Our crews inspect harbour walls, hulls, tanks and dam faces from small boats. We own the machines and pay for their repairs. We need a portable underwater inspection ROV that one person can carry and launch. It sends live video up a tether and flies on a battery. It must hold any attitude to look under ledges, and still fly home if one propulsion unit fails.

A crew must be able to change a failed propulsion unit on deck with hand tools, without opening the dry electronics, and change the battery without tools.

It carries our acoustic positioning beacon (flange 58 mm across, 49 mm high, three M4 screws on a 48 mm circle, 9 to 28 V), which needs open water round its upper part, and a hand-aimed floodlight. It mates with our two-wire tether, 4 mm thick, which breaks at 1 kN.

| Target | Value |
|---|---|
| Volume | 2,000 a year |
| Production cost | under €1,800 |
| Depth, sealing | 100 m, IP68, fresh and sea water |
| Mass in air, with beacon and floodlight | at most 6 kg |
| Body and tether plug, without loose cable, beacon and floodlight | at most 420 x 300 x 220 mm |
| Current to hold against, from any horizontal side | 1 m/s |
| Control | six axes, also with any one propulsion unit dead |
| Battery | at most 100 Wh, to travel by air |
| Running time | 2 h |
| Extra tool | 1 kg in air, neutral in water |
| Lift by the tether | 120 N |
| Floodlight aim | 40° up to 55° down |

# The design

**Six axes, and one to lose**

The control target sets the layout. Four canted thrusters and two vertical ones would be cheaper, but six units leave no spare, and two verticals cannot give both roll and pitch. I take eight like thrusters, one at each corner of a box, each toed in 29° and raised 41°. Every thrust line then has shares of 0.66 fore and aft, 0.37 sideways and 0.66 vertically. Its levers about the centre are 71 mm in roll, 58 mm in pitch and 104 mm in yaw. Surge, sway, heave, roll, pitch and yaw are six independent sign patterns over the eight corners, and any seven of the eight still give all six. Four propellers of each hand cancel the reaction torque.

The hardest current comes from the side. Some 0.08 m² with a drag coefficient of about 1 gives ½ × 1,025 × 0.08 × 1² = 41 N. Eight thrusters at a 0.37 share must each give 14 N. I choose a flooded outrunner rated 0.13 N m at 6,000 rpm, which is 82 W at the shaft. With a 53.4 mm propeller I estimate 25 N, so 14 N asks about 0.07 N m. No gearbox is needed.

A dry motor would need a turning seal in every thruster. The flooded one needs only two water-lubricated bushes with 0.06 mm of play round a 2.98 mm shaft. At 25 N the thrust washer presses with 25 / 21 mm² = 1.2 MPa. These bushes are the wearing part.

Ducts moulded into the end frames would save screws, but a cracked duct would scrap a frame. Separate ducts in glass-filled nylon, with hub, struts and lugs in one shot, keep motor, duct and lead together as one spare. The propeller tips clear the duct by 0.8 mm.

**A dry hull that also floats the machine**

Twelve 18650 cells hold 12 × 3.6 V × 2.25 Ah = 97.2 Wh, just inside the air limit. Two rows of six would fit a hull 80 mm across. As a plain cylinder 364 mm long that displaces 1.8 litres; one 118 mm across displaces 4.0. The thin hull would need the difference in foam, so I take the wide one, with the cells in a single ring and round boards 96 mm across.

One tube with two end caps would open the electronics at every battery change. I split the hull into nose, middle and battery pod, and close the middle with its own bulkhead. The pod is sealed separately and plugs in through a wet-side connector. To free it, the crew draws a safety slide, lifts the latch, swings the cover and pulls two index plungers. A ring then draws the pod out.

The hull is 6061, hard enough for threads and seal bores. Nose and pod shell start as forged cups, which saves boring them from solid. The pod's cylindrical wall thins to 1.5 mm, so the hoop stress at 1 MPa is 57 / 1.5 = 38 MPa. Buckling is estimated at 4 MPa. Of the windows, the floodlight's is loaded most: 1.24 × 1 MPa × (21 / 4)² = 34 MPa, which toughened glass bears. The bulkhead is the tight place. I estimate 230 MPa at its dowel hole under a 1.5 MPa proof test, close to yield, so that pressure is the ceiling. The pod lid, 2.1 mm thick under the relief valve's seat, still needs its own sum.

**Cage, lift and trim**

The cage takes the knocks. Frames cut from sheet would need a bracket for each canted duct. At 2,000 a year and this price, two moulds for PC-ABS end frames serve better: bosses, sockets and ribs come with the shot. Four 6 mm rails and four cranked 10 mm tubes join the frames. Foam-filled sleeves on the tubes are the handles. Lifting 5.3 kg by one sleeve twists it with up to 52 N × 0.110 m = 5.7 N m, so three screws pass through the tube into pegs.

The rails carry M3 cross holes for tools. A 1 kg tool at 2 g on the worst hole of one rail, 71 mm from the front frame in a 157 mm span, gives 0.76 N m and about 125 MPa at the drilled section. That is half of what 6061-T6 yields at.

Hanging the machine by its tether plug would load the seal. The tether therefore loops round a horned cleat on the rear frame, and a two-jaw buckle grips both strands. The strand to the plug stays slack. A 120 N pull on one horn, 7.5 mm off centre, bends the neck with 0.9 N m.

Steel plates of 28 g in water hang in two stacks under the lower rails: two a stack in fresh water, four in the sea. Sea water adds about 5.3 × 25 = 133 g of lift and four more plates take 112 g of it, so the machine stays some 20 g light.

**Beacon and floodlight on one mast**

Beside the hull, the beacon would upset the roll trim and lie in the hull's shadow. I stand it on the upper rails in a mesh drum, with the floodlight on a friction pivot above. Two hooks hold the saddle right behind the front frame. At its rear one screw goes through a cradle into the hull, so the drilled rails hardly bend. Discs and post are ASA, nearly weightless in water, and a foam ring in the drum's foot lifts part of the rest. Hooks, cradle and lamp fork are slices of extruded profile, which need only cheap dies.

**Leads, assembly and service**

Each thruster lead runs out along the wide strut, passes outside the inlet, is pinched in a slot of the sleeve and ends in its own plug on the hull. Lamp leads are tied to the lower front ducts. Inside, motor drivers and main board stand on metal standoffs that carry their heat to the wetted hull.

Thrusters are built and tested on the bench, then screwed into the frames from inside. Sockets and bulkhead go into the middle hull, then the boards and the nose. Rails, front frame, side tubes and rear frame follow, then the plugs, the pod and the mast. To change a thruster, the crew unplugs the leads, pulls them out of the sleeves' slots, takes off the end frame by four rail and four tube screws, and undoes two duct screws. At the rear it first frees the tether from the cleat; on a lower front duct it also cuts the lamp lead's tie. The hull stays shut.

**Check against the brief**

- Depth and IP68: to be tested. Hull and glass have margin; the bulkhead limits the proof test, unless the pod lid's sum sets a lower limit.
- Mass: met, 5.3 kg, or 5.4 kg with the plates for the sea.
- Body size: met, about 378 x 267 x 185 mm over screw heads and tether plug.
- Current: to be tested. Firmware, which isn't in the model yet, must limit the pack to 20 A, or 54 W a thruster, while 14 N takes an ideal 14^1.5 / √(4 × 1,025 × 0.00155 m²) = 21 W. Eight thrusters can never run at full power together. The 41 N leave out the tether, which adds about ½ × 1,025 × 1.2 × 0.004 × 1² = 2.5 N for each metre across the current; the length this allows must be worked out before release.
- Six axes with one unit dead: met by the geometry, once firmware shares out the thrust. Sideways thrust is the weakest.
- Any attitude: not shown. Pitch has 8 × 14 N × 0.058 m = 6.5 N m; the righting moment against it is still to be calculated.
- Battery: met, 97.2 Wh, changed without tools. To fly, the pack must also pass UN 38.3.
- Running time: missed with all lamps at full or in a steady 1 m/s current from the side; to be tested in lighter duty. Two hours allow 48.6 W on average. The lamps at full take 60 W alone, and that current takes at least 8 × 21 = 168 W, which empties the pack within 35 minutes. For a two-hour dive the firmware must dim the front lamps and switch the floodlight, so that their average power stays within what all else, measured in light duty, leaves of the 48.6 W; that costs light. Two hours in that current would take at least 2 × 168 = 336 Wh, which the model's single pack doesn't hold, so the buyer must answer: may changes of pack count towards the two hours?
- Tool: met for the rail's strength with the load at its hole; a tool that overhangs is to be tested. It must be trimmed neutral by itself.
- Tether lift: to be tested. With the tool fitted, 120 N is 1.9 g.
- Floodlight: met, 47° up to 64° down.
- Beacon: fits its three M4 holes, 49 mm high between 50 mm pillars, at 21.6 V; its range through the mesh is to be tested.
- Thruster change: met, at the price of taking off a frame.
- Volume and cost: not costed; the parts list must be priced first. Moulded frames and ducts, forged cups and extruded brackets serve it.

Two more points stay open. The floodlight shades the beacon straight overhead; the buyer has to say whether it may, or the lamp must move. The beacon's lead hangs below the feet and must be rerouted; until then the machine needs chocks, which the model lacks.

design.py (build123d, millimetres) builds the pieces and their assembly, and ends with product, the parts list, where each made piece names the folder of its shop programs. Its other words: bodies: what moves as one, the first standing still; joins: how the copies of a body hold; joints: a tree, each at 0 in the pose drawn; stops: copies that meet at the end of a range; springs: their two ends; order: each copy with the way it comes from, and how far; show: about six seconds of the product at work; stands: false if it is held, hung or bolted down; yearly: how many are made in a year; spec: the ratings, loads, sizes and flows of such a product; drives: what moves each axis; tools: tool points with their payload; balances: it walks, flies, swims or balances; harnesses: wires and cables with their ends, holds and runs, cut to length. Part 1 of 4:

FILE: design.py
import functools
import math

from build123d import *


# ---- Vehicle. Nose toward -x, port toward -y. "Stations" run along the hull from the middle of the cage, toward either end.
AXIS_Z = 82.5
DRAFT = 1
FINE_DRAFT = 0.6

# ---- Thrusters: (station, y, z) of the middle of a duct's outer rim, and its cant
DUCT_AT = (144.5, 77, 55.5)
DUCT_TOE_IN, DUCT_RISE, DUCT_CLOCK = 29, 41, 30  # the last turns the wide strut away from the mid plane
DUCT_R, DUCT_L = 30, 48
DUCT_LUGS = [(118.5, 110, 65), (128, 43, 45)]  # (station, y, z) of each lug's seat on the frame
LUG_T, LUG_R = 3, 4
EYE_ANGLE, EYE_R, EYE_Z, EYE_W, EYE_SLOT = 20, 33.6, (-45, -41), 6.8, (1.4, 3)  # a bridge on the duct's wall for a 2.5 cable tie

# ---- Cage
RAIL_D, RAIL_Y, RAIL_Z = 6, 26, 60
RAIL_FRONT, RAIL_REAR = 124, 130  # stations of the rails' ends
RAIL_HOLES = (-101, -53, -15, 59, 107)
TUBE_D, TUBE_WALL, TUBE_Z = 10, 2, 43
TUBE_Y, TUBE_END_Y = 101, 124
TUBE_KNEE, TUBE_END, TUBE_BEND_R, TUBE_CRANK = 79, 137.5, 20, 38
TUBE_SCREW = 134
LEAD_IN = 0.6  # on the ends of rails and side tubes, and at the mouths that take them
TRIM_SIZE, TRIM_T, TRIM_PITCH = (64, 64), 1, RAIL_HOLES[1] - RAIL_HOLES[0]  # keel plates of 28 g in water each
TRIM_STACKS, TRIMS = [RAIL_HOLES[k] + TRIM_PITCH / 2 for k in (0, 3)], 2  # plates in each stack for fresh water; four for the sea

# ---- End frames. Each row is a section at one y, as (z, station) from the mid plane upward.
FRAME_ROWS = {
    0: [(0, 177), (18, 175), (35, 170), (48, 159), (56, 141), (60, 120), (66, 85)],
    15: [(0, 175), (18, 173), (34, 168), (46, 158), (54, 141), (59, 120), (65, 85)],
    30: [(0, 172), (17, 170), (32, 164), (43, 155), (51, 140), (57, 120), (65, 85)],
    45: [(0, 170), (17, 167), (31, 161), (42, 151), (51, 138), (59, 119), (70, 85)],
    60: [(0, 168), (18, 165), (33, 158), (46, 148), (57, 135), (68, 116), (81, 85)],
    75: [(0, 166), (19, 163), (36, 156), (51, 146), (65, 133), (78, 113), (92, 85)],
    90: [(0, 163), (20, 160), (38, 154), (54, 145), (69, 132), (83, 112), (97, 85)],
    105: [(0, 158), (20, 156), (38, 151), (55, 143), (70, 130), (84, 111), (98, 85)],
    120: [(0, 152), (20, 151), (38, 148), (55, 140), (69, 127), (82, 109), (96, 85)],
    135: [(0, 145), (20, 145), (38, 142), (54, 135), (67, 122), (79, 105), (91, 85)],
}
FRAME_OUTLINE = [(111, 0), (114, 10), (123, 22), (130, 35), (131, 49), (126, 64), (114, 77), (97, 82.1), (79, 78), (62, 67), (47, 56), (33, 54), (17, 57), (0, 59)]  # a quarter, (y, z)
FRAME_RIM = [(0, 145), (25, 139), (45, 129), (68, 113), (84, 100), (110, 78)]  # the skirt's edge at the lobes' crown, (z, station)
RIM_CROWN_Y, RIM_SWEEP = 95, 0.1
FRAME_WALL, FRAME_EDGE_R = 2.5, 4.5
BROW_BACK, BROW_FACE = 126.5, 130.5  # the flat flange that carries the rails
BROW = [(44, 50), (41, 56), (-41, 56, -69), (-44, 50)]
BOSS_D, PILOT_D, PILOT_DEPTH = 7, 2.4, 11  # for ST2.9 screws
RAIL_BOSS_D, RAIL_BOSS_L, RAIL_FLOOR = 10, 4.8, 3
TUBE_PAD_Y, TUBE_SOCKET = 131.3, 127
DUCT_HOLE_R = 30.8
RIB_DEPTH = 4
RIBS = [((104, 60), (112, 82), 112), ((108, 52), (130, 62), 120), ((105, 36), (130, 27), 138), ((98, 30), (118, 12), 144), ((88, 60), (88, 84), 108), ((78, 58), (68, 76), 108)]  # from, to, station of the tip
NOSE_RIBS = [((9, 37), (12, 52), 146), ((23, 30), (33, 44), 146), ((34, 17), (50, 27), 154)]
CAMERA_HOLE_D, RING_RIB_R = 67, 38
LAMP_Y, LAMP_HOLE_D, LAMP_STOP, LAMP_RECESS, LAMP_CLAMP = 70, 23.6, 159.5, 161.5, 152
LAMP_SCREWS = [(19.5, 0), (-12, 15.5), (-12, -15.5)]  # from the lamp's axis, outboard and up
VENT_Y, VENT_MOUTH, VENT_LEAN, VENT_DEPTH, VENT_THROAT = 102, 159.6, 18, 4.5, 0.55  # a three-pointed funnel; its throat is that share of its mouth
VENT = [(-10, 1.4, 1.45), (2.6, 9.6, -17), (5.4, 8.6, 1.55), (5.4, -8.6, -20), (2.6, -9.6, 1.55), (-10, -1.4, -17)]
COLLAR_END, COLLAR_R, COLLAR_BORE_R = 170, 60.6, 58.1
CLEAT_AT, CLEAT_T, CLEAT_WALL, CLEAT_EDGE_R = 134, 10, 3.5, 1.8  # the station of its middle
CLEAT_FOOT = [(10, 58), (3.5, 69, 16)]  # half, (y, z)
CLEAT_HEAD = [(10, 80), (10, 77), (14.5, 77, -2.25), (14.5, 81), (7.5, 88, -7)]
CLEAT_NECK, CLEAT_NECK_R = (10, 60, 82), (4.5, 3)  # wide, from, to; the radii of its front and aft corners
THIMBLE_Y, THIMBLE_Z, THIMBLE_R, THIMBLE_GROOVE = 7.5, 85.5, 4.7, 2.3  # a round groove under each horn bears the lifting tether
CLEAT_POCKETS = [[(1.5, 70.6), (1.5, 83.9), (10.5, 83.9), (9, 85.5)], [(2.5, 61.5), (2.5, 68.4)]]
STRIKE, STRIKE_L = [(4.5, 58), (4.5, 70.4)], 6  # the lower pocket runs on through this block, under whose roof the latch's bolt catches
BUCKLE_AT, BUCKLE_RISE, BUCKLE_L, BUCKLE_PITCH, BUCKLE_T, BUCKLE_BITE = (112, 0, 84.5), 30, 12, 7.5, 3, 0.3  # on the tether's bight
COVER_HINGE, LATCH_HINGE, COVER_STUD = (158, -67), (161.5, 65.5), (148, 65.5)  # (x, z)
PIN_D, PIN_SEAT, COVER_PIN_L, LATCH_PIN_L, STUD_L = 3, 2.98, 70, 50, 6
CATCH_Y, KNUCKLE_Y, KNUCKLE_W, KNUCKLE_R = 17, 33.5, 4, 4

# ---- Sleeves: x along the tube, y away from the mid plane, z out of the parting
SLEEVE_L, SLEEVE_T, SLEEVE_WALL = 140, 10, 2
LEAD_D, LEAD_Y, LEAD_GRIP = 4, -17.4, 3.4  # the leads are pinched between the outer half's lips and the inner half's lobes
SLEEVE_TOP, SLEEVE_WAIST, SLEEVE_LOBE, SLEEVE_SHORT_LOBE, SLEEVE_LOBE_L = 17.5, -12.5, -21, LEAD_Y + LEAD_GRIP / 2, 15
LIP_T = 1.8
SLEEVE_SCREWS, SLEEVE_FLOOR, SLEEVE_BOSS_D, SLEEVE_HOLE_D = (-60, 0, 60), 8, 7, 2.3  # the screws pass through the tube and hold 10 N m; carrying by one sleeve asks 5.7
SLEEVE_PEG_D, SLEEVE_PEG_TIP = 4.4, 1.5  # each screws into a peg of the outer half, which stands in the tube's outer wall
FLOAT_PLAY = 0.2  # round the foam in each half

# ---- Pressure hull: profiles are (radius, x), with the radius of an arc (clockwise) that leads to the point
HULL_R, HULL_FRONT, HULL_REAR, HULL_BORE_R = 59, -47, 38, 51
NOSE_BORE_R, SPIGOT_END, FIT = 55.8, -68, 0.05  # FIT: clearance a side
CORD, BULKHEAD_CORD = 2.5, 2
GLAND = {CORD: (2, 3.3), BULKHEAD_CORD: (1.55, 2.6)}  # ISO 3601 static radial glands: deep, wide
FACE_GLAND = (1.15, 2)  # ISO 3601 face gland for cord 1.5: deep, wide
RELIEF, RAMP = 0.7, 2  # all cross holes lie in a wider step, which the O-rings pass untouched; a 19 degree ramp then squeezes them
NOSE_GLANDS, BULKHEAD_GLANDS, NOSE_RAMP, SEAT_RAMP = (-65, -60.2), (14.2, 17.9), -54, 22.8
SHELF = (-54, -45)  # the lugs that carry the boards
SEAT_R, BULKHEAD_AT, BULKHEAD_END, BULKHEAD_WEB = 52.3, 13, 28, 23
NOSE_MOUTH_R, MOUTH_R = NOSE_BORE_R + RELIEF, SEAT_R + RELIEF
KEY_W, KEY_L, KEY_PLAY, KEY_CUTTER = 10, 1.5, 0.1, 5  # a tab on top of nose and pod clocks each in a notch of the middle hull
HULL_RECESS = (53, HULL_BORE_R, -11.5, -3.5)
NOSE_SCREW_X, BULKHEAD_SCREW_X, LOCK_X = -51, 25.1, 32.5
NOSE_SCREW_ANGLES, BULKHEAD_SCREW_ANGLES = (0, 90, 180, 270), (22.5, 157.5, 202.5, 337.5)  # round the hull, from starboard over the top
PAD, PAD_W, TOP_PAD_W, PAD_END, PAD_CORNER = 55.5, 26, 34, 20, 3.5
MOTOR_PORTS, LAMP_PORT_X, CARD_PORT_X, TETHER_X, SENSOR_X, EXTRA_PORT_X = {-1: -27, 1: 3}, -23, -28, 6, -27, 4
TETHER_SCREW_Y = 12
CLIP_X, CLIP_W, CLIP_R, CLIP_PEG, PEG_PIN_R = 33.5, 8, 5.2, (5, 5.9), 56
SPRING_PIN_D, SPRING_PIN_L = 2, 10  # ISO 8752: through each clip and its rail, and through its peg and the hull
STACK_R, BOARD_D, BOARD_T, BOARD_TURN = 43.5, 96, 1.6, 45
DRIVER_X = SHELF[0] - 25
MAIN_X = DRIVER_X - BOARD_T - 20
CAMERA_X = MAIN_X - BOARD_T - 20
PLATE_T, CAMERA_PITCH = 1.5, 28
COMPASS_AT, COMPASS_SIZE, COMPASS_RISE = 31, (13, 28), 12  # on the camera plate, 56 from the motor currents
COMPASS_HOLES = [(COMPASS_AT, b * 10.3) for b in (-1, 1)]
MID_HULL = [(52.3, SPIGOT_END), (NOSE_BORE_R - 0.6, SPIGOT_END), (NOSE_BORE_R - FIT, SPIGOT_END + 1.5), (NOSE_BORE_R - FIT, NOSE_RAMP - 0.3), (NOSE_MOUTH_R - FIT, NOSE_RAMP + 0.4), (NOSE_MOUTH_R - FIT, HULL_FRONT),
            (HULL_R - 0.4, HULL_FRONT), (HULL_R, HULL_FRONT + 0.4), (HULL_R, HULL_REAR - 0.6), (HULL_R - 0.6, HULL_REAR), (MOUTH_R + 0.6, HULL_REAR), (MOUTH_R, HULL_REAR - 1.6), (MOUTH_R, SEAT_RAMP),
            (SEAT_R, SEAT_RAMP - RAMP), (SEAT_R, BULKHEAD_AT), (HULL_BORE_R, BULKHEAD_AT), (HULL_BORE_R, SHELF[1]), (39, SHELF[1]), (39, SHELF[0]), (52.3, SHELF[0])]
NOSE_TIP, WINDOW_D, WINDOW_T, BEZEL_R, BEZEL_SCREW_R, BEZEL_FLOOR = -163, 50, 5, 33, 29.3, 2
NOSE_FLOOR, GLASS_PLAY = -152, 0.25
WINDOW_SEAT = NOSE_TIP + GLASS_PLAY + WINDOW_T
NOSE_DOME = [(38.5, NOSE_FLOOR), (51, -125, -42)]
NOSE_RECESS = [(NOSE_BORE_R, -118.8), (57.2, -116), (57.2, -71), (NOSE_BORE_R, -67)]
NOSE = [(HULL_R - 0.6, HULL_FRONT + KEY_L), (HULL_R, HULL_FRONT - 1), (HULL_R, -120), (53.5, -126), (BEZEL_R, -160, 45), (BEZEL_R, NOSE_TIP), (26.2, NOSE_TIP), (26.2, NOSE_TIP + 2.1), (25.1, NOSE_TIP + 2.1), (25.1, WINDOW_SEAT),
        (20, WINDOW_SEAT), (20, NOSE_FLOOR), *NOSE_DOME, *NOSE_RECESS, (NOSE_BORE_R, NOSE_RAMP - RAMP), (NOSE_MOUTH_R, NOSE_RAMP), (NOSE_MOUTH_R, HULL_FRONT - 1.5), (NOSE_MOUTH_R + 0.7, HULL_FRONT + KEY_L)]
BEZEL = [(23, 0), (BEZEL_R, 0), (BEZEL_R, 6.6), (BEZEL_R - 0.4, 7), (31.5, 7), (23, 1.5)]
PLUG_SHANK, SOCKET_SHANK, POWER_FLANGE, SOCKET_SEAT = 8, 11, 2.2, 32.6  # the battery connector: both flanges lie on the wet side, so that depth seats them
POWER_GLAND, POWER_DOWEL, POWER_RIM, DOWEL_D, DOWEL_L = 1, 4.7, 6.3, 2, 1.5  # the first three from the shank outward
BULKHEAD_HUB = 20.2  # the web thickens toward the plug, on its dry side
BULKHEAD_DISH = [(12, BULKHEAD_HUB), (45.5, BULKHEAD_WEB), (48.7, BULKHEAD_WEB - 2.5)]
BULKHEAD = [(PLUG_SHANK + FIT, BULKHEAD_HUB), *BULKHEAD_DISH, (48.7, BULKHEAD_AT), (SEAT_R - 0.35, BULKHEAD_AT), (SEAT_R - FIT, BULKHEAD_AT + 0.5), (SEAT_R - FIT, SEAT_RAMP - 0.4),
            (MOUTH_R - FIT, SEAT_RAMP + 0.2), (MOUTH_R - FIT, BULKHEAD_END - 0.4), (MOUTH_R - 0.45, BULKHEAD_END), (PLUG_SHANK + FIT, BULKHEAD_END)]
NECK_FLANGE, NECK_W, NECK_SCREW_PITCH, NECK_GLAND = 3, 32, 25, (11, 11 + FACE_GLAND[1], -FACE_GLAND[0], 0)
CAP_BORE_R, CAP_SEALS, NECK_LAND, NECK_THREAD, NECK_TOP, CARD_SOCKET = 12.2, (7, 10.3), 12.5, 14.5, 20, (6, 18)  # the cap's thread catches before its 19 degree ramp meets the first O-ring; they seal 4 and 7.3 inside its mouth
PORT_NECK = [(7.5, -4), (9.4, -4), (9.9, -3.5), (9.9, 0), (21.5, 0), (21.5, NECK_FLANGE), (CAP_BORE_R - FIT, NECK_FLANGE), (CAP_BORE_R - FIT, NECK_LAND - 0.4), (12, NECK_LAND),
             (12, NECK_TOP - 0.6), (11.4, NECK_TOP), (7.5, NECK_TOP)]
TETHER_BORE, TETHER_LEAD_IN = 12, 13.2  # reamed H7, behind a 30 degree cone that is wider than the O-ring
CAP_THREAD, CAP_FLOOR = (10.5, 17), 21
PORT_CAP = [(0, 23), (14, 23), (14.5, 22.5), (14.5, 0), (CAP_BORE_R + RELIEF, 0), (CAP_BORE_R, RAMP), (CAP_BORE_R, CAP_THREAD[0]), (12, CAP_THREAD[0]), (12, CAP_FLOOR), (0, CAP_FLOOR)]

# ---- Battery pod
POD_R, POD_BORE_R, POD_NOSE, POD_MOUTH, POD_TIP = 57, 54.3, 28.5, 40, 201.5
POD_SCREW_X, POD_SCREW_ANGLES, POD_RAMP, LID_GLANDS, LID_END = 45, (0, 90, 180, 270), 47.7, (50.2, 55), 60.5
POD_MOUTH_R, LID_R = POD_BORE_R + RELIEF, MOUTH_R - 0.2
LID_HUB, LID_WEB, PACK_R, PACK_ANGLES = 38.5, 32.3, 21, (90, 210, 330)
VALVE_AT, VALVE_SEAT, VALVE_WELL = (36.3, 30), 30.2, 17  # the relief valve: radius and angle, x and diameter of its spot face
LID_ROOM = [(50.8, LID_END), (50.3, 50.5), (47.4, 47.3), (47, 34.8), (44.5, LID_WEB, 2.6), (28, LID_WEB), (25.6, 34.3, 2.6), (24.8, LID_HUB)]
SOCKET_WELL = SOCKET_SHANK + POWER_RIM + 0.2
POD_LID = [(SOCKET_WELL, POD_NOSE), (LID_R - 1, POD_NOSE), (LID_R, POD_NOSE + 1), (LID_R, HULL_REAR - KEY_L), (POD_R - 0.6, HULL_REAR - KEY_L), (POD_R, HULL_REAR + 0.6), (POD_R, POD_MOUTH), (POD_MOUTH_R - FIT, POD_MOUTH),
           (POD_MOUTH_R - FIT, POD_RAMP - 0.3), (POD_BORE_R - FIT, POD_RAMP + 0.4), (POD_BORE_R - FIT, LID_END - 1.2), (POD_BORE_R - 0.7, LID_END),
           *LID_ROOM, (SOCKET_SHANK + FIT, LID_HUB), (SOCKET_SHANK + FIT, SOCKET_SEAT), (SOCKET_WELL, SOCKET_SEAT)]
TAIL_FROM, TAIL_KNUCKLE, TAIL_CROWN = 161, 30, 73
HOLDER_FLOOR, HOLDER_H, PACK_STANDOFF, GUARD_STANDOFF = 2, 9.5, 50, 15
HOLDER_WELL = HOLDER_H - HOLDER_FLOOR
PACK_X = LID_HUB + PACK_STANDOFF - HOLDER_WELL
POD_RECESSES = [[(POD_BORE_R, a), (55.5, a + 3), (55.5, b - 2), (POD_BORE_R, b)] for a, b in ((60, PACK_X - 1), (PACK_X + 3.5, 138))]  # the lands centre the cell holders; buckles at 4 MPa
TAIL_BORE = (139, 166)
TAIL_ROOM = [(51.1, TAIL_BORE[1]), (51, 172), (44.3, 182.3, -24), (23.5, 193.8, -70), (0, 193.8)]
POD_SHELL = [(0, POD_TIP), (19.5, POD_TIP), (21, 197.4), (45.8, 184.3, TAIL_CROWN), (POD_R, TAIL_FROM, TAIL_KNUCKLE), (POD_R, POD_MOUTH + 0.3), (POD_R - 0.3, POD_MOUTH), (POD_MOUTH_R + 0.4, POD_MOUTH), (POD_MOUTH_R, POD_MOUTH + 1),
             (POD_MOUTH_R, POD_RAMP), (POD_BORE_R, POD_RAMP + RAMP), *POD_RECESSES[0], *POD_RECESSES[1], (POD_BORE_R, TAIL_BORE[1]), *TAIL_ROOM]
CELL_D, CELL_L, CELL_SHOULDER, CELL_R, CELLS = 18.4, 65, 63.8, 38, 12  # IEC 18650, six in series and two in parallel
CELL_STEP = 360 / CELLS
LINK_ANGLES, END_LINK_ANGLES = [2 * k * CELL_STEP for k in range(1, 6)], (CELL_STEP, 360 - CELL_STEP)
POLES = [(0, -4), (0, 4)]  # plus and minus of the battery connector
LINK_W, LINK_T = 9, 0.3
TAB_R, TAB_H, TAB_BEND_R, TAB_SLOT, TAP_TAB_W, END_TAB_W = 43.2, 12.5, 0.3, 1, 3, 8  # each link has a solder tab, bent up from its outer edge
HOLDER_R = POD_BORE_R - 0.2
SENSED_CELLS, NTC_SIZE = (3, 8), (1.6, 4, 8)
PACK_L = CELL_L + 2 * HOLDER_FLOOR
PACK_END = PACK_X + PACK_L
GUARD_X = PACK_END - HOLDER_WELL + GUARD_STANDOFF  # the board goes on last, over the tabs: all its joints and plugs lie on its open face
COVER_W, COVER_T, COVER_GAP, COVER_FROM, COVER_HOLE_R = 62.4, 3, 0.5, 171, 24
RING_WIRE, RING_R, RING_Z, KEEPER_SCREW_Z, KEEPER_W = 3, 14, 13, 7, 13
KEEPER = [(3, 0), (3, 2.5), (10, 2.5), (10.5, 4.6), (15.5, 4.6), (16.2, 3.9), (16.2, 0), (RING_Z + 1.6, 0), (RING_Z + 1.6, 3.2), (RING_Z - 1.6, 3.2), (RING_Z - 1.6, 0)]  # (z, height)

# ---- Motor and propeller: z along the thrust line from the duct's outer rim
HUB_FACE, BASE_FACE, STATOR_END, BELL_FACE, BELL_END = -12, -19, -35, -35.7, -42
MOTOR_SCREW_R, MOTOR_SCREW_Z, PROP_SCREW_R, PROP_SCREW_Z = 7, -9.5, 6.5, -44.5
LEAD_Z, LEAD_OUT, NOTCH_W, NOTCH_FROM = -15.2, 12, 5.6, 8
BUSH_D, BUSH_L, BUSH_FLANGE, SHAFT_D, BASE_TIP, CLIP_Z = 5, 4, 0.6, 3, -10.5, -9.2
BUSH_BORE, JOURNAL_D, WASHER_T = 3.08, 2.98, 0.5  # pressing closes a bush by 0.04, which leaves 0.06 for the water film
THRUST_WASHER_D, THRUST_WASHER_BORE = 6, 3.06  # DIN 988; it turns clear of the duct's screw bosses
DUCT = [(DUCT_R - 1.2, 0), (DUCT_R, 0), (DUCT_R + 0.2, -18), (DUCT_R, -34), (28.9, -DUCT_L), (27.65, -DUCT_L), (27.3, HUB_FACE)]
DUCT_HUB = [(0, 10.5), (0.5, 10.3), (7.5, 3.5), (11, -5, 13), (11.2, HUB_FACE), (0, HUB_FACE)]
HUB_ROOM = [(0, 7.4), (6, 2.1), (9, -5, 11), (9.2, HUB_FACE), (0, HUB_FACE)]
MOTOR_BASE = [(BUSH_D / 2, BASE_TIP), (3.3, BASE_TIP), (3.5, BASE_TIP - 0.3), (3.5, HUB_FACE), (11.2, HUB_FACE), (12, HUB_FACE - 2), (12, BASE_FACE), (4, BASE_FACE), (4, STATOR_END + 0.4), (3.6, STATOR_END), (BUSH_D / 2, STATOR_END)]
BELL = [(SHAFT_D / 2, BELL_FACE), (10.1, BELL_FACE), (10.38, BELL_FACE - 0.4), (10.38, -39), (13, -39), (13, BELL_END + 0.5), (12.5, BELL_END), (SHAFT_D / 2, BELL_END)]
SHAFT = [(0, -7.3), (1.2, -7.3), (JOURNAL_D / 2, -7.6), (JOURNAL_D / 2, BELL_FACE - 0.2), (1.515, BELL_FACE - 0.5), (1.515, BELL_END), (2.25, BELL_END), (2.25, BELL_END - 1.2), (0, BELL_END - 1.2)]
PROP_R, PROP_PITCH, BLADE_Z = 26.7, 70, -36
BLADE = [(12.5, 0, 15, 2.2), (20, 0.6, 13.5, 1.8), (27.5, 3.2, 10, 1.3)]  # radius, skew, chord, thickness
PROP_HUB = [(0, -28), (14.8, -28), (14.65, -44), (10, -53, 13), (0.7, -60.3), (0, -60.3)]
PROP_ROOM = [(0, -27), (13.25, -27), (13.08, BELL_END), (12, BELL_END), (8.5, -51, 13), (0, -57.5)]

# ---- Lamps: z is the station
LAMP_BACK, LAMP_LED, LAMP_GLASS, LAMP_FACE = 138.5, 149, 155, 158
LAMP_ENTRY, LED_T, LAMP_CUSHION = -5.7, 1.6, 1.15  # the lead enters beside the emitter; a silicone ring of 1.5, squeezed by the reflector, presses the LED on the floor
LAMP_BODY = [(0, LAMP_BACK), (11.8, LAMP_BACK), (12.3, LAMP_BACK + 0.5), (12.3, LAMP_CLAMP), (13, LAMP_CLAMP + 0.7), (13, LAMP_FACE - 0.5), (12.5, LAMP_FACE), (11.2, LAMP_FACE), (11.2, LAMP_FACE - 2),
             (10.1, LAMP_FACE - 2), (10.1, LAMP_GLASS), (8.6, LAMP_GLASS), (8.6, LAMP_LED), (0, LAMP_LED)]
LAMP_BEZEL = [(13, LAMP_CLAMP), (14.5, LAMP_CLAMP), (14.5, LAMP_STOP - 0.3), (14.2, LAMP_STOP), (11.6, LAMP_STOP), (11.6, 161.7), (11.3, 162), (10.2, 162), (9, LAMP_FACE), (13, LAMP_FACE)]
LAMP_REFLECTOR = [(4, LAMP_LED + 2), (6.5, LAMP_LED + 2), (6.5, LAMP_LED + LED_T + LAMP_CUSHION), (8.5, LAMP_LED + LED_T + LAMP_CUSHION), (8.5, LAMP_GLASS), (8, LAMP_GLASS)]

# ---- Extras on the upper rails
SADDLE_Z, SADDLE_T = RAIL_Z + RAIL_D / 2, 3
HOOK_X, HOOK_W, HOOK_SCREW = -117.5, 8, 6.5  # hooks clamp the saddle to the rails right at the front frame, so that a push on the mast hardly bends them
HOOK = [(-2.4, -1.8), (RAIL_D / 2, 0, -RAIL_D / 2), (RAIL_D / 2, 2.4), (9.5, 2.4), (9.5, RAIL_D / 2), (12, RAIL_D / 2), (12, -3), (9.5, -6.4), (0.5, -6.4), (-2.4, -5)]  # (y, z) about the rail
SADDLE_END, CRADLE_W, CRADLE_L = NOSE_SCREW_X + 6, 36, 18  # the saddle's rear is screwed through a cradle to the hull, which spares the drilled rails
POST_X, POST_D, POST_SCREWS = -74, 36, (-11, 11)
DRUM_X, DRUM_R, DRUM_Z, DRUM_FLOOR, PILLAR_L, PILLAR_R, DRUM_LID_T = -85, 44, 100, 109, 50, 35, 6
PILLAR_ANGLES, SONAR_SCREWS, SONAR_LEADS = (60, 180, 300), (24, (0, 120, 240)), [(-22, 0), (0, 22)]
FLOAT_STOP, FLOAT_R, SONAR_HEAD = 25, 42.8, 31  # a sleeve on each pillar keeps the float 6 below the radiating head, which stands in open water
MESH_T, MESH_Z, MESH_H, MESH_ROUND, MESH_ROWS, MESH_HOLE = 0.4, 103, 60.5, 48, 21, (3.6, 3.4)
TILT_AT, TILT, TILT_ARM, BAND_AT, BAND_W, BAND_SLIT, LEGS_W, EAR_T = (-86, 190), 47, 47, 120, 12, 3, 12, 4
CAN_R, CAN_BORE_R, CAN_TUBE, CAN_GLAND, CAN_LED, CAN_RING, CAN_NECK, CAN_FACE = 29, 25.3, (22, 95), 103, 122, 136.3, 137.6, 147
CAN_GLASS_T, BAND_R, BAND_SCREW_ANGLE = 4, CAN_R + 4, 90
CAN_SEAT = CAN_FACE - GLASS_PLAY - CAN_GLASS_T
CAN_MOUTH_R, CAN_RAMP, CAN_CUSHION, LED_SCREWS = CAN_BORE_R + RELIEF, 88.2, 1.5, (16.5, (30, 150, 270))
LED_LEADS, LED_LEAD_HOLE = (-14.5, 0), 5  # the module's leads pass the web beside the emitter
CAN_RECESS = [(CAN_BORE_R, 74), (CAN_MOUTH_R, 72), (CAN_MOUTH_R, 12), (CAN_BORE_R, 10)]
CAN_FLUTES, FLUTE_D, FLUTE_R, FLUTE_L = 8, 14, 36.2, 16  # the grip round the tail
CAN_SHELL = [(0, 0), (26, 0), (30, 3), (30, CAN_TUBE[0] - 0.5), (29.5, CAN_TUBE[0]), (CAN_R, CAN_TUBE[0]), (CAN_R, CAN_TUBE[1] - 0.4), (CAN_R - 0.4, CAN_TUBE[1]),
             (CAN_MOUTH_R + 0.4, CAN_TUBE[1]), (CAN_MOUTH_R, CAN_TUBE[1] - 1), (CAN_MOUTH_R, CAN_RAMP), (CAN_BORE_R, CAN_RAMP - RAMP), *CAN_RECESS, (CAN_BORE_R, 9), (CAN_BORE_R - 2, 7), (0, 7)]
CAN_HEAD = [(21.7, 80.3), (CAN_BORE_R - 0.6, 80.3), (CAN_BORE_R - FIT, 81.3), (CAN_BORE_R - FIT, CAN_RAMP - 0.4), (CAN_MOUTH_R - FIT, CAN_RAMP + 0.2), (CAN_MOUTH_R - FIT, CAN_TUBE[1]),
            (CAN_R, CAN_TUBE[1]), (CAN_R, 127), (31, 130), (31, 135), (CAN_R, 135), (CAN_R, CAN_NECK), (28, CAN_NECK), (28, CAN_FACE - 0.6), (27.4, CAN_FACE), (24.2, CAN_FACE), (24.2, CAN_FACE - 2),
            (23.1, CAN_FACE - 2), (23.1, CAN_SEAT), (21, CAN_SEAT), (21, CAN_LED), (0, CAN_LED), (0, CAN_LED - 4), (19, CAN_LED - 4), (19, 87.5), (21.7, 87.5)]
CAN_BEZEL = [(28, CAN_NECK), (31.5, CAN_NECK), (31.5, 149.5), (30, 151), (23, 151), (21, CAN_FACE), (28, CAN_FACE)]
CAN_REFLECTOR = [(9, CAN_LED + 2.1), (10.5, CAN_LED + 2.1), (10.5, CAN_LED + LED_T + CAN_CUSHION), (12.8, CAN_LED + LED_T + CAN_CUSHION), (12.8, CAN_LED + 6.3), (20.9, CAN_FACE - 5.2), (20.9, CAN_SEAT), (19.9, CAN_SEAT)]
CAN_SCREW, CAN_SCREW_ANGLES, CAN_SEALS, CAN_FLAT = 90.5, (30, 150, 270), (82.5,), (28, 14)  # the flat under the gland: its radius from the axis, its diameter

COARSE = {2: 0.4, 2.5: 0.45, 3: 0.5, 4: 0.7, 5: 0.8}  # ISO 261


# ======== Sketches, features and places that many pieces share
def slope(angle):
    return math.tan(math.radians(angle))


def polar(radius, angle, z=0):
    return Vector(radius * math.cos(math.radians(angle)), radius * math.sin(math.radians(angle)), z)


def outline(points, plane=Plane.XY):
    """A closed sketch through (u, v) points; a third number is the radius of the arc that leads there, clockwise if positive."""
    with BuildSketch(plane) as sketch:
        with BuildLine():
            for a, b in zip(points, [*points[1:], points[0]]):
                if len(b) == 3:
                    RadiusArc(a[:2], b[:2], b[2])
                else:
                    Line(a[:2], b)
        make_face()
    face = sketch.sketch.face()
    return face if face.normal_at().dot(plane.z_dir) > 0 else -face


def section(profile):
    """The half section of a round piece, to revolve about Z."""
    return outline(profile, Plane.XZ)


def mirrored(half):
    """Half an outline, continued by its mirror image."""
    return [*half, (-half[-1][0], half[-1][1]), *[(-a[0], a[1], *b[2:]) for a, b in zip(half[-2::-1], half[:0:-1])]]


def band(r0, r1, z0, z1):
    return section([(r0, z0), (r1, z0), (r1, z1), (r0, z1)])


def peg(at, along, d, length, draft=0):
    """A round boss or core pin that narrows from its root by the draft."""
    plane = Plane(at, z_dir=along)
    return Solid.make_cone(d / 2, d / 2 - length * slope(draft), length, plane) if draft else Solid.make_cylinder(d / 2, length, plane)


def bored(at, along, d, depth, **more):
    """A drilled hole, as a row of a piece's hole table."""
    return {"at": tuple(Vector(at)), "along": tuple(Vector(along)), "d": d, "depth": depth, **more}


def tapped(at, along, size, length, pitch=None):
    """A tapped hole, with room under the tap's tip."""
    step = pitch or COARSE[size]
    return bored(at, along, round(size - step, 2), round(length + 1.6 * step, 2), tap=size, tap_depth=length, **({"pitch": pitch} if pitch else {}))


def radial(radius, angle, z):
    """The mouth and the way of a hole that points at the Z axis."""
    return polar(radius, angle, z), polar(-1, angle)


def drills(table):
    """What the holes of a table take away."""
    cutters = []
    for row in table:
        r, depth = row.get("ream", row["d"]) / 2, row["depth"]
        mouth = [(r, -0.3)]
        if "tap" in row:
            mouth = [(row["tap"] / 2, -0.3), (row["tap"] / 2, row["tap_depth"]), (r, row["tap_depth"])]
        elif "countersink" in row:
            mouth = [(row["countersink"] / 2 + 0.3, -0.3), (r, row["countersink"] / 2 - r)]
        shape = section([(0, -0.3), *mouth, (r, depth), (0, depth + r / slope(59))])
        cutters.append(Plane(row["at"], z_dir=row["along"]).location * Solid.revolve(shape, 360, Axis.Z))
    return cutters


def glands(radius, starts, cord=CORD):
    """O-ring grooves under a bore of that radius: (root radius, rim radius, from, to)."""
    deep, wide = GLAND[cord]
    return [(radius - deep, radius, z, z + wide) for z in starts]


def pocket(at, along, d, depth, beyond):
    """The core pin of a moulded socket, from its floor outward, with draft and a lead-in at the mouth."""
    r = d / 2 + (depth - LEAD_IN) * slope(FINE_DRAFT)
    half = section([(0, 0), (d / 2, 0), (r, depth - LEAD_IN), (r + LEAD_IN + 0.1, depth + 0.1), (r + LEAD_IN + 0.3, depth + beyond), (0, depth + beyond)])
    return Plane(at, z_dir=along).location * Solid.revolve(half, 360, Axis.Z)


UP, DOWN = (0, 0, 1), (0, 0, -1)
SIDE = Plane(origin=(0, 0, 0), x_dir=(0, 0, 1), z_dir=(-1, 0, 0))  # a frame seen from the side: (station, z)
THRUSTERS = [(a, b, c) for a in (-1, 1) for b in (-1, 1) for c in (1, -1)]  # front or rear, port or starboard, upper or lower


def duct_plane(a, b, c):
    """A thruster's place about the hull's middle: z is the thrust line, x the strut that carries the lead."""
    toe, rise = math.radians(DUCT_TOE_IN), math.radians(DUCT_RISE)
    level = Vector(-a * math.sin(toe), -b * math.cos(toe), 0)
    thrust = (a * math.cos(rise) * math.cos(toe), -b * math.cos(rise) * math.sin(toe), c * math.sin(rise))
    return Plane((a * DUCT_AT[0], b * DUCT_AT[1], c * DUCT_AT[2]), x_dir=level.rotate(Axis((0, 0, 0), thrust), -a * b * c * DUCT_CLOCK), z_dir=thrust)


# ======== End frames: x across, y up, z the station

def both_ways(half):
    """A row of (across, along) points and its mirror image, from end to end."""
    return [(-a, b) for a, b in half[:0:-1]] + list(half)


def corners(y, z):
    return [(a * y, b * z) for a in (-1, 1) for b in (1, -1)]


@functools.cache
def crown(inset):
    """All that lies behind the frames' sculpted face, or behind a face so far inside it."""
    net = [[Vector(y, z, s) for z, s in both_ways(row)] for y, row in both_ways(list(FRAME_ROWS.items()))]
    sections = []
    for i, row in enumerate(net):
        points = []
        for j, point in enumerate(row):
            across = net[min(i + 1, len(net) - 1)][j] - net[max(i - 1, 0)][j]
            n = across.cross(row[min(j + 1, len(row) - 1)] - row[max(j - 1, 0)]).normalized()
            lean = Vector(0, n.Y, n.Z if 0 < j < len(row) - 1 else 0)
            points.append(point - lean * (inset / lean.dot(n)))
        sections.append(Wire([Edge.make_spline(points, parameters=[-0.6, *range(1, len(points) - 1), len(points) - 0.4]), Edge.make_line(points[-1], points[0])]))
    return Solid.make_loft(sections)


def quarter(margin=0):
    """The upper right quarter of a frame's space."""
    return Solid.make_box(200, 150, 200, Plane((-margin, -margin, 50)))


@functools.cache
def skirt(inset):
    """A little over a quarter of the frames' outline, as a drafted wall."""
    half = FRAME_OUTLINE + [(-y, z) for y, z in FRAME_OUTLINE[-2::-1]]
    ring = [Vector(y, z) for y, z in [(y, -z) for y, z in half[-2:0:-1]] + half]
    inward = [Vector(UP).cross(ring[(k + 1) % len(ring)] - ring[k - 1]).normalized() for k in range(len(ring))]
    sections = []
    for s in (90, 185):
        points = [p + n * (inset + (s - 125) * slope(DRAFT)) + Vector(0, 0, s) for p, n in zip(ring, inward) if p.X > -35 and p.Y > -25]
        corner = Vector(points[-1].X, points[0].Y, s)
        sections.append(Wire([Edge.make_spline(points, parameters=list(range(len(points)))), Edge.make_line(points[-1], corner), Edge.make_line(corner, points[0])]))
    return Solid.make_loft(sections, ruled=True)


@functools.cache
def wing(inset):
    """A quarter of the frames' outer body with its rolled edge, or of the room so far inside it."""
    with BuildPart() as body:
        add(skirt(inset))
        add(quarter(2 + inset), mode=Mode.INTERSECT)
        add(crown(inset), mode=Mode.INTERSECT)
        if not inset:
            fillet(body.faces().sort_by(Axis.Z)[-1].edges().sort_by(SortBy.LENGTH)[-1], FRAME_EDGE_R)
    return body.part


def four_quarters(upper, lower, upper_right=None):
    """One solid from two quarters and their mirror images, stitched at the planes of symmetry."""
    upper, lower, upper_right = ([f for f in q.faces() if min(f.bounding_box(optimal=False).max.X, f.bounding_box(optimal=False).max.Y) > 0.05] for q in (upper, lower, upper_right or upper))
    lower = [f.mirror(Plane.XZ) for f in lower]
    return Solid(Shell(upper_right + lower + [f.mirror(Plane.YZ) for f in upper + lower]))


@functools.cache
def behind_rim():
    """All that lies beyond the free edge of the skirt and the back of the brows."""
    sections = []
    for y in (-10, 190):
        edge = [Vector(y, z, s + RIM_SWEEP * (y - RIM_CROWN_Y)) for z, s in both_ways(FRAME_RIM)]
        feet = [edge[-1], Vector(y, edge[-1].Y, 40), Vector(y, edge[0].Y, 40), edge[0]]
        sections.append(Wire([Edge.make_spline(edge), *(Edge.make_line(a, b) for a, b in zip(feet, feet[1:]))]))
    with BuildPart() as room:
        add(Solid.make_loft(sections, ruled=True))
        extrude(outline([(-9, BROW_BACK), (44.3, BROW_BACK), (60, 100), (68, 45), (-9, 45)], Plane.XZ), 105, both=True)
    return room.part


def duct_bore(back=45, out=30, wider=0):
    """The opening for a duct."""
    plane = Plane(Plane.YZ.location.inverse() * duct_plane(1, 1, 1).location)
    return peg(plane.origin - plane.z_dir * back, plane.z_dir, 2 * (DUCT_HOLE_R + wider), back + out)


def ribs(table):
    with BuildPart() as webs:
        for start, end, tip in table:
            run = Vector(end) - Vector(start)
            with BuildSketch(Plane.XY.offset(tip - 8)):
                with Locations(Vector(start) + run / 2):
                    Rectangle(run.length, 1.1, rotation=math.degrees(math.atan2(run.Y, run.X)))
            extrude(amount=45, taper=-FINE_DRAFT)
        add(Pos(0, 0, -RIB_DEPTH) * crown(FRAME_WALL), mode=Mode.SUBTRACT)
    return webs.part


def tube_block(length, inset=0):
    with BuildPart() as block:
        with BuildSketch(Plane((TUBE_END_Y, TUBE_Z, TUBE_SOCKET))):
            RectangleRounded(2 * (TUBE_PAD_Y - TUBE_END_Y - inset) - 0.2, 14.5 - 2 * inset, 4)
        extrude(amount=length, taper=-FINE_DRAFT)
    return block.part


def tube_coring():
    return peg((TUBE_END_Y, TUBE_Z, TUBE_END - 1), UP, 7, 14, DRAFT)


def tube_socket():
    """A block inside the lobe that takes a side tube's end; it stands proud as a flat for the screw."""
    with BuildPart() as block:
        add(tube_block(TUBE_END + FRAME_WALL - TUBE_SOCKET))
        fillet(block.edges().group_by(Axis.Z)[-1], 3.5)
        add(crown(1.6), mode=Mode.INTERSECT)
        add(tube_coring(), mode=Mode.SUBTRACT)
    return block.part


def frame_shell(rib_table, seats):
    """What both frames share in each quarter: the shell with its ribs, screw bosses at seats (station, y, z), a tube socket and a duct's opening."""
    seats = [*seats, *DUCT_LUGS]
    with BuildPart() as inside:
        add(ribs(rib_table))
        add([peg((y, z, s), UP, BOSS_D, 28, -FINE_DRAFT) for s, y, z in seats])
        add(tube_block(24, -0.08))
        add(wing(FRAME_WALL - 0.5), mode=Mode.INTERSECT)
        add(Pos(0, 0, 0.8) * behind_rim(), mode=Mode.SUBTRACT)
        add([tube_coring(), *[peg((y, z, s - 1), UP, PILOT_D, PILOT_DEPTH + 1, FINE_DRAFT) for s, y, z in seats]], mode=Mode.SUBTRACT)
    with BuildPart() as shell:
        add(wing(0))
        add(behind_rim(), mode=Mode.SUBTRACT)
        add(wing(FRAME_WALL), mode=Mode.SUBTRACT)
        add(inside.part)
        add(tube_socket())
        add(pocket((TUBE_END_Y, TUBE_Z, TUBE_END), DOWN, TUBE_D + 0.1, TUBE_END - TUBE_SOCKET, 20), mode=Mode.SUBTRACT)
        add(duct_bore(), mode=Mode.SUBTRACT)
    return shell.part


TUBE_SCREW_HOLES = [bored((y, z, TUBE_SCREW), (-math.copysign(1, y), 0, 0), 3.4, 4) for y, z in corners(TUBE_PAD_Y, TUBE_Z)]
KNUCKLES = {True: (CATCH_Y, *LATCH_HINGE), False: (KNUCKLE_Y, *COVER_HINGE)}  # upper and lower: y, x, z
KNUCKLE_HOLES = [bored((b * (y + KNUCKLE_W / 2), z, x), (-b, 0, 0), PIN_D + (-0.2 if upper else 0.2), KNUCKLE_W + 1.5, **({"ream": PIN_SEAT} if upper else {}))
                 for upper, (y, x, z) in KNUCKLES.items() for b in (-1, 1)]


def rail_socket(end, mouth):
    return pocket((RAIL_Y, RAIL_Z, end), DOWN, RAIL_D + 0.1, end - mouth, 4)


def rail_screw_well(end):
    """The clearance hole and counterbore for the M3 screw in a rail's end."""
    well = section([(0, end - 0.1), (1.7, end - 0.1), (1.7, end + RAIL_FLOOR), (3, end + RAIL_FLOOR), (3.1, end + 10), (0, end + 10)])
    return Pos(RAIL_Y, RAIL_Z) * Solid.revolve(well, 360, Axis.Z)


def lamp_funnel():
    funnel = section([(0, LAMP_STOP - 0.1), (LAMP_HOLE_D / 2, LAMP_STOP - 0.1), (LAMP_HOLE_D / 2, LAMP_RECESS), (17, 170.5), (0, 170.5)])
    return Pos(LAMP_Y, 0) * Rot(0, 0, -90) * Solid.revolve(funnel, 360, Axis.Z)


def vent_funnel(more=0):
    """The vent, or a funnel wider by that share of its mouth."""
    levels = ((VENT_MOUTH - VENT_DEPTH, VENT_THROAT + more), (VENT_MOUTH, 1 + more))
    return Solid.make_loft([(Pos(VENT_Y, 0, s) * Rot(0, VENT_LEAN, 0) * outline([tuple(share * v for v in p) for p in VENT])).outer_wire() for s, share in levels], ruled=True)


@functools.cache
def front_quarter():
    with BuildPart() as ring:  # the rib round the camera hole, from which the nose ribs run
        add(Rot(0, 0, -20) * Solid.revolve(section([(RING_RIB_R - 0.55, 150), (RING_RIB_R + 0.55, 150), (RING_RIB_R + 0.85, 175), (RING_RIB_R - 0.85, 175)]), 130, Axis.Z))
        add(crown(1.6), mode=Mode.INTERSECT)
        add(Pos(0, 0, -RIB_DEPTH - 0.5) * crown(FRAME_WALL), mode=Mode.SUBTRACT)
    with BuildPart() as lip:
        add(vent_funnel(0.4))
        add(wing(FRAME_WALL - 0.8), mode=Mode.INTERSECT)
    with BuildPart() as pad:
        with Locations((LAMP_Y, 0, LAMP_STOP)):
            Cone(14.5, 18, 10, rotation=(0, 0, -90), align=(Align.CENTER, Align.CENTER, Align.MIN))
        add(crown(1.6), mode=Mode.INTERSECT)
    with BuildPart() as brow:
        extrude(outline(BROW, Plane.XY.offset(BROW_BACK)), BROW_FACE - BROW_BACK, taper=DRAFT)
        add(crown(1.6), mode=Mode.SUBTRACT)
        add(peg((RAIL_Y, RAIL_Z, BROW_BACK + 0.5), DOWN, RAIL_BOSS_D - 1, RAIL_BOSS_L + 0.5, DRAFT))
    with BuildPart() as frame:
        add(frame_shell(RIBS + NOSE_RIBS, [(LAMP_CLAMP, LAMP_Y + y, z) for y, z in LAMP_SCREWS if z >= 0]))
        add([ring.part, lip.part, pad.part, brow.part])
        add([peg((0, 0, 156), UP, CAMERA_HOLE_D, 30, -DRAFT).rotate(Axis.Z, 180), lamp_funnel(), rail_socket(RAIL_FRONT, BROW_BACK - RAIL_BOSS_L)], mode=Mode.SUBTRACT)
        add([vent_funnel(), rail_screw_well(RAIL_FRONT)], mode=Mode.SUBTRACT)
        add(quarter(), mode=Mode.INTERSECT)
    return frame.part


def make_front_frame():
    with BuildPart() as frame:
        add(front_quarter())
        add(drills(TUBE_SCREW_HOLES), mode=Mode.SUBTRACT)
    return four_quarters(frame.part, frame.part)


def collar_bore():
    return peg((0, 0, 110), UP, 2 * COLLAR_BORE_R, 75, FINE_DRAFT).rotate(Axis.Z, 180)


@functools.cache
def rear_shell():
    with BuildPart() as collar:
        add(peg((0, 0, BROW_BACK), UP, 2 * COLLAR_R, COLLAR_END - BROW_BACK, FINE_DRAFT).rotate(Axis.Z, 180))
        fillet(collar.edges().sort_by(Axis.Z)[-1], 1)
        add(quarter(1), mode=Mode.INTERSECT)
        add(crown(1.6), mode=Mode.SUBTRACT)
        with BuildSketch(Plane.XY.offset(BROW_BACK)):
            SlotCenterPoint((RAIL_Y * 0.95, RAIL_Z * 0.95), (RAIL_Y, RAIL_Z), RAIL_BOSS_D)
        extrude(amount=10, taper=DRAFT)
    with BuildPart() as frame:
        add(frame_shell(RIBS, []))
        add(collar.part)
        add([collar_bore(), rail_socket(RAIL_REAR, BROW_BACK)], mode=Mode.SUBTRACT)
        add(rail_screw_well(RAIL_REAR), mode=Mode.SUBTRACT)
    return frame.part


def knuckle(y, x, z):
    """A hinge lug on the collar, drafted toward its round end."""
    r, foot = KNUCKLE_R, 45
    flank = [(KNUCKLE_W / 2 + (abs(z) - v) * slope(FINE_DRAFT), v) for v in (foot, abs(z) + 2 * r)]
    with BuildPart() as lug:
        extrude(outline([(x - r - 0.5, foot), (x - r, abs(z) + 0.1), (x, abs(z) + r, r), (x + r, abs(z) + 0.1, r), (x + r + 0.5, foot)], SIDE.offset(-y)), KNUCKLE_W, both=True)
        extrude(Pos(y, 0, x) * outline(mirrored(flank)), 2 * r, both=True, mode=Mode.INTERSECT)
    return lug.part


def cleat_coring():
    with BuildPart() as coring:
        for half in CLEAT_POCKETS:
            extrude(outline(mirrored(half), Plane.XY.offset(CLEAT_AT - CLEAT_T / 2 + CLEAT_WALL)), CLEAT_T + STRIKE_L, taper=-DRAFT)
    return coring.part


def cleat():
    """A horned post that is round wherever the tether's bight bears on it, and cored from behind."""
    middle, (wide, low, high) = Plane.XY.offset(CLEAT_AT), CLEAT_NECK
    with BuildPart() as post:
        extrude(outline(mirrored(CLEAT_HEAD), middle), CLEAT_T / 2, both=True, taper=DRAFT)
        ends = post.edges().group_by(Axis.Z)
        fillet(ends[0] + ends[-1], CLEAT_EDGE_R)
        extrude(outline(mirrored(CLEAT_FOOT), middle), CLEAT_T / 2 - CLEAT_EDGE_R, both=True, taper=DRAFT)
        with Locations(*[(b * THIMBLE_Y, THIMBLE_Z, CLEAT_AT) for b in (-1, 1)]):
            Torus(THIMBLE_R + THIMBLE_GROOVE, THIMBLE_GROOVE, rotation=(0, 90, 90), mode=Mode.SUBTRACT)
        with BuildSketch(Plane((0, high, CLEAT_AT), x_dir=(1, 0, 0), z_dir=(0, -1, 0))) as neck:
            flank = wide / 2 - CLEAT_T / 2 * slope(DRAFT)
            Polygon(*mirrored([(flank, -CLEAT_T / 2), (wide / 2, 0), (flank, CLEAT_T / 2)]), align=None)
            for side, radius in zip((0, -1), CLEAT_NECK_R):
                fillet(neck.vertices().group_by(Axis.Y)[side], radius)
        extrude(amount=high - low)
        extrude(outline(mirrored(STRIKE), middle), CLEAT_T / 2 + STRIKE_L, taper=FINE_DRAFT)
        add(cleat_coring(), mode=Mode.SUBTRACT)
    return post.part

@functools.cache
def rear_quarter(upper):
    """Above: the tether's cleat and a knuckle for the latch. Below: a knuckle for the pod cover."""
    with BuildPart() as lugs:
        add(knuckle(*KNUCKLES[upper]))
        if upper:
            add(cleat())
        Cylinder(COLLAR_BORE_R + 1, 2 * COLLAR_END, mode=Mode.SUBTRACT)
    with BuildPart() as frame:
        add(rear_shell())
        add(lugs.part)
        add(quarter(), mode=Mode.INTERSECT)
    return frame.part


def make_rear_frame():
    with BuildPart() as upper:
        add(rear_quarter(True))
        add(drills(TUBE_SCREW_HOLES + KNUCKLE_HOLES), mode=Mode.SUBTRACT)
    with BuildPart() as lower:
        add(rear_quarter(False))
        add([hole.mirror(Plane.XZ) for hole in drills(TUBE_SCREW_HOLES + KNUCKLE_HOLES)], mode=Mode.SUBTRACT)
    return four_quarters(upper.part, lower.part)


# ======== Cage
RAIL = [(0, -RAIL_FRONT), (RAIL_D / 2 - LEAD_IN, -RAIL_FRONT), (RAIL_D / 2, LEAD_IN - RAIL_FRONT), (RAIL_D / 2, RAIL_REAR - LEAD_IN), (RAIL_D / 2 - LEAD_IN, RAIL_REAR), (0, RAIL_REAR)]
RAIL_END_HOLES = [tapped((0, 0, -RAIL_FRONT), UP, 3, 9), tapped((0, 0, RAIL_REAR), DOWN, 3, 9)]
RAIL_CROSS_HOLES = [tapped((0, RAIL_D / 2, x), (0, -1, 0), 3, RAIL_D + 1.2) for x in RAIL_HOLES]  # the accessory mount
RAIL_PIN_HOLES = [bored((RAIL_D / 2, 0, CLIP_X), (-1, 0, 0), SPRING_PIN_D, RAIL_D + 1)]


def make_rail():
    return turned(RAIL, holes=RAIL_END_HOLES + RAIL_CROSS_HOLES + RAIL_PIN_HOLES)


def trim_flat():
    with BuildSketch() as flat:
        RectangleRounded(*TRIM_SIZE, 4)
        with GridLocations(TRIM_PITCH, 2 * RAIL_Y, 2, 2):
            Circle(1.7, mode=Mode.SUBTRACT)
    return flat.sketch


def make_trim_weight():
    """Two stacks under the lower rails: their sum sets the buoyancy, their difference the pitch.
    The same M3 x 10 screws hold one plate, with their tips clear of the hull, or six, with 4 of thread."""
    with BuildPart() as plate:
        extrude(trim_flat(), TRIM_T)
    return plate.part


TUBE_OFFSET = TUBE_END_Y - TUBE_Y
TUBE_ELBOW = TUBE_KNEE + TUBE_OFFSET / slope(TUBE_CRANK)
TUBE_HOLES = [*[tapped((a * TUBE_SCREW, 0, TUBE_OFFSET + TUBE_D / 2), DOWN, 3, TUBE_D + 1.2) for a in (-1, 1)],
              *[bored((x, 0, TUBE_D / 2), DOWN, d, depth) for d, depth in ((SLEEVE_HOLE_D, TUBE_D + 1), (SLEEVE_PEG_D + 0.1, TUBE_D / 2)) for x in SLEEVE_SCREWS]]


def make_side_tube():
    with BuildPart() as tube:
        with BuildLine(Plane.XZ):
            FilletPolyline((-TUBE_END, TUBE_OFFSET), (-TUBE_ELBOW, TUBE_OFFSET), (-TUBE_KNEE, 0), (TUBE_KNEE, 0), (TUBE_ELBOW, TUBE_OFFSET), (TUBE_END, TUBE_OFFSET), radius=TUBE_BEND_R)
        with BuildSketch(Plane((-TUBE_END, 0, TUBE_OFFSET), x_dir=(0, 1, 0), z_dir=(1, 0, 0))):
            Circle(TUBE_D / 2)
            Circle(TUBE_D / 2 - TUBE_WALL, mode=Mode.SUBTRACT)
        sweep()
        chamfer([face.outer_wire().edge() for face in tube.faces().filter_by(Plane.YZ)], LEAD_IN)
        add(drills(TUBE_HOLES), mode=Mode.SUBTRACT)
    return tube.part


def sleeve_body(lobe, inset):
    """Half a sleeve as a solid, or the room so far inside it."""
    end, top, waist, low = SLEEVE_L / 2 - inset, SLEEVE_TOP - inset, SLEEVE_WAIST + inset, lobe + inset
    knee = SLEEVE_L / 2 - SLEEVE_LOBE_L + inset / 2
    with BuildPart() as body:
        with BuildSketch() as side:
            Polygon((end, top), (-end, top), (-end, low), (-knee, low), (-knee + 5, waist), (knee - 5, waist), (knee, low), (end, low), align=None)
            fillet(side.vertices().filter_by(lambda v: abs(abs(v.X) - knee) < 0.1), 5 - inset)
            fillet(side.vertices().filter_by(lambda v: abs(abs(v.X) - knee + 5) < 0.1), 4 + inset)
        extrude(amount=SLEEVE_T - inset, taper=DRAFT)
        fillet(body.edges().group_by(Axis.Z)[-1].sort_by(Axis.Y)[-1], 8.5 - inset)
        fillet(body.faces().sort_by(Axis.Z)[-1].edges().filter_by(lambda e: e.center().Y < waist + 1), 3.5 - inset)
    return body.part


def sleeve_half(lobe, boss_d):
    with BuildPart() as room:
        add(sleeve_body(lobe, SLEEVE_WALL))
        add([peg((x, 0, 0), UP, boss_d, SLEEVE_T, -FINE_DRAFT) for x in SLEEVE_SCREWS], mode=Mode.SUBTRACT)
    with BuildPart() as half:
        add(sleeve_body(lobe, 0))
        add(room.part, mode=Mode.SUBTRACT)
        Cylinder(TUBE_D / 2, SLEEVE_L + 2, rotation=(0, 90, 0), mode=Mode.SUBTRACT)
    return half.part


def make_sleeve_outer():
    with BuildPart() as sleeve:
        add(sleeve_half(SLEEVE_LOBE, SLEEVE_PEG_D + 0.8))
        add([peg((x, 0, TUBE_D / 2 + 0.5), DOWN, SLEEVE_PEG_D, TUBE_D / 2 + 0.5 - SLEEVE_PEG_TIP, FINE_DRAFT) for x in SLEEVE_SCREWS])
        add([peg((x, 0, 0), UP, 1.7, SLEEVE_FLOOR + 0.5) for x in SLEEVE_SCREWS], mode=Mode.SUBTRACT)
        with Locations((0, LEAD_Y)):
            Cylinder(LEAD_GRIP / 2, SLEEVE_L + 2, rotation=(0, 90, 0), mode=Mode.SUBTRACT)
        with BuildSketch():  # lips that clamp the leads
            with Locations(*[(a * (SLEEVE_L / 2 - 6.2), LEAD_Y - (LEAD_GRIP + LIP_T) / 2) for a in (-1, 1)]):
                Rectangle(12, LIP_T)
        extrude(amount=-8, taper=FINE_DRAFT)
    return sleeve.part


def sleeve_wells():
    well = section([(0, 0), (SLEEVE_HOLE_D / 2, 0), (SLEEVE_HOLE_D / 2, SLEEVE_FLOOR), (2.25, SLEEVE_FLOOR), (2.35, SLEEVE_T + 1), (0, SLEEVE_T + 1)])
    return [Pos(x, 0) * Solid.revolve(well, 360, Axis.Z) for x in SLEEVE_SCREWS]


def make_sleeve_inner():
    with BuildPart() as sleeve:
        add(sleeve_half(SLEEVE_SHORT_LOBE, SLEEVE_BOSS_D))
        add(sleeve_wells(), mode=Mode.SUBTRACT)
    return sleeve.part


FLOAT_L = SLEEVE_L - 2 * SLEEVE_WALL - 1
FLOAT_HOLES = [bored((x, 0, SLEEVE_T - SLEEVE_WALL - FLOAT_PLAY), DOWN, SLEEVE_BOSS_D + 1, SLEEVE_T) for x in SLEEVE_SCREWS]


def float_section():
    """(y, z) of the room between a half sleeve and the tube."""
    inset = SLEEVE_WALL + FLOAT_PLAY
    top, low, high, r = SLEEVE_TOP - inset, SLEEVE_WAIST + inset + 0.1, SLEEVE_T - inset, TUBE_D / 2
    return [(top, 0), (top, high - 6.4), (top - 6.4, high, -6.4), (low + 1.4, high), (low, high - 1.4, -1.4), (low, 0), (-r, 0), (0, r, r), (r, 0, r)]


def make_sleeve_float():
    with BuildPart() as core:
        extrude(outline(float_section(), Plane.YZ), FLOAT_L / 2, both=True)
        add(drills(FLOAT_HOLES), mode=Mode.SUBTRACT)
    return core.part


RAIL_R = math.hypot(RAIL_Y, RAIL_Z)
RAIL_ANGLES = [math.degrees(math.atan2(z, y)) for y, z in corners(RAIL_Y, RAIL_Z)]


def make_tether_buckle():
    """One of two like jaws. They squeeze both strands of the bight that lies round the cleat, so that no pull reaches the plug."""
    with BuildPart() as jaw:
        with BuildSketch():
            RectangleRounded(2 * BUCKLE_PITCH + 1, BUCKLE_L, 2)
        extrude(amount=BUCKLE_T, taper=DRAFT)
        fillet(jaw.edges().group_by(Axis.Z)[-1], 1)
        with Locations(*[(b * BUCKLE_PITCH / 2, 0, -BUCKLE_BITE) for b in (-1, 1)]):
            Cylinder(LEAD_D / 2, BUCKLE_L + 2, rotation=(90, 0, 0), mode=Mode.SUBTRACT)
        add(peg((0, 0, 0), UP, 2.8, BUCKLE_T, DRAFT), mode=Mode.SUBTRACT)
    return jaw.part


CLIP_HOLES = [bored(*radial(CLIP_R, -math.degrees(math.atan2(RAIL_Z, RAIL_Y)), 0), SPRING_PIN_D, 2 * CLIP_R + 1), bored((PEG_PIN_R - RAIL_R, 0, CLIP_PEG[0] / 2), DOWN, SPRING_PIN_D, CLIP_PEG[0] + 1)]


def clip_moulding():
    """An eye round the rail, on a foot and a peg in the hull; x points away from the hull."""
    with BuildPart() as clip:
        extrude(outline([(0, CLIP_R), (0, -CLIP_R, CLIP_R), (-4.5, -CLIP_R), (-5.5, -8), (-8, -8), (-8, 8), (-5.5, 8), (-4.5, CLIP_R)]), CLIP_W / 2, taper=DRAFT)
        mirror(about=Plane.XY)
        with Locations((-RAIL_R, 0)):
            Cylinder(HULL_R, CLIP_W, rotation=(0, 0, 90), mode=Mode.SUBTRACT)
        add([pocket((0, 0, 0), way, RAIL_D + 0.1, CLIP_W / 2, 2) for way in (UP, DOWN)], mode=Mode.SUBTRACT)
        add(peg((HULL_R - RAIL_R + 1, 0, 0), (-1, 0, 0), CLIP_PEG[0] - 0.15, CLIP_PEG[1] + 1))
    return clip.part


def make_rail_clip():
    with BuildPart() as clip:
        add(clip_moulding())
        add(drills(CLIP_HOLES), mode=Mode.SUBTRACT)
    return clip.part


# ======== Thruster
def lug_planes():
    """Each lug's seat, in the right-hand duct's own coordinates; z points into the frame."""
    return [Plane(duct_plane(1, 1, 1).location.inverse() * Plane(at, z_dir=(1, 0, 0)).location) for at in DUCT_LUGS]


def duct_holes(hand):
    flip = lambda v: (v.X, hand * v.Y, v.Z)
    return [bored(flip(seat.origin - seat.z_dir * LUG_T), flip(seat.z_dir), 3.2, LUG_T + 0.2) for seat in lug_planes()] + [bored((DUCT_R + 0.2, 0, LEAD_Z), (-1, 0, 0), LEAD_D + 0.8, 4)]


def screw_wells(radius, angles, face, seat, way):
    """Clearance holes and counterbores for M2.5 screws in a cone."""
    well = section([(0, face - 0.1 * way), (1.4, face - 0.1 * way), (1.4, seat), (2.4, seat), (2.6, seat + 20 * way), (0, seat + 20 * way)])
    return [Rot(0, 0, angle) * Pos(radius, 0) * Solid.revolve(well, 360, Axis.Z) for angle in angles]
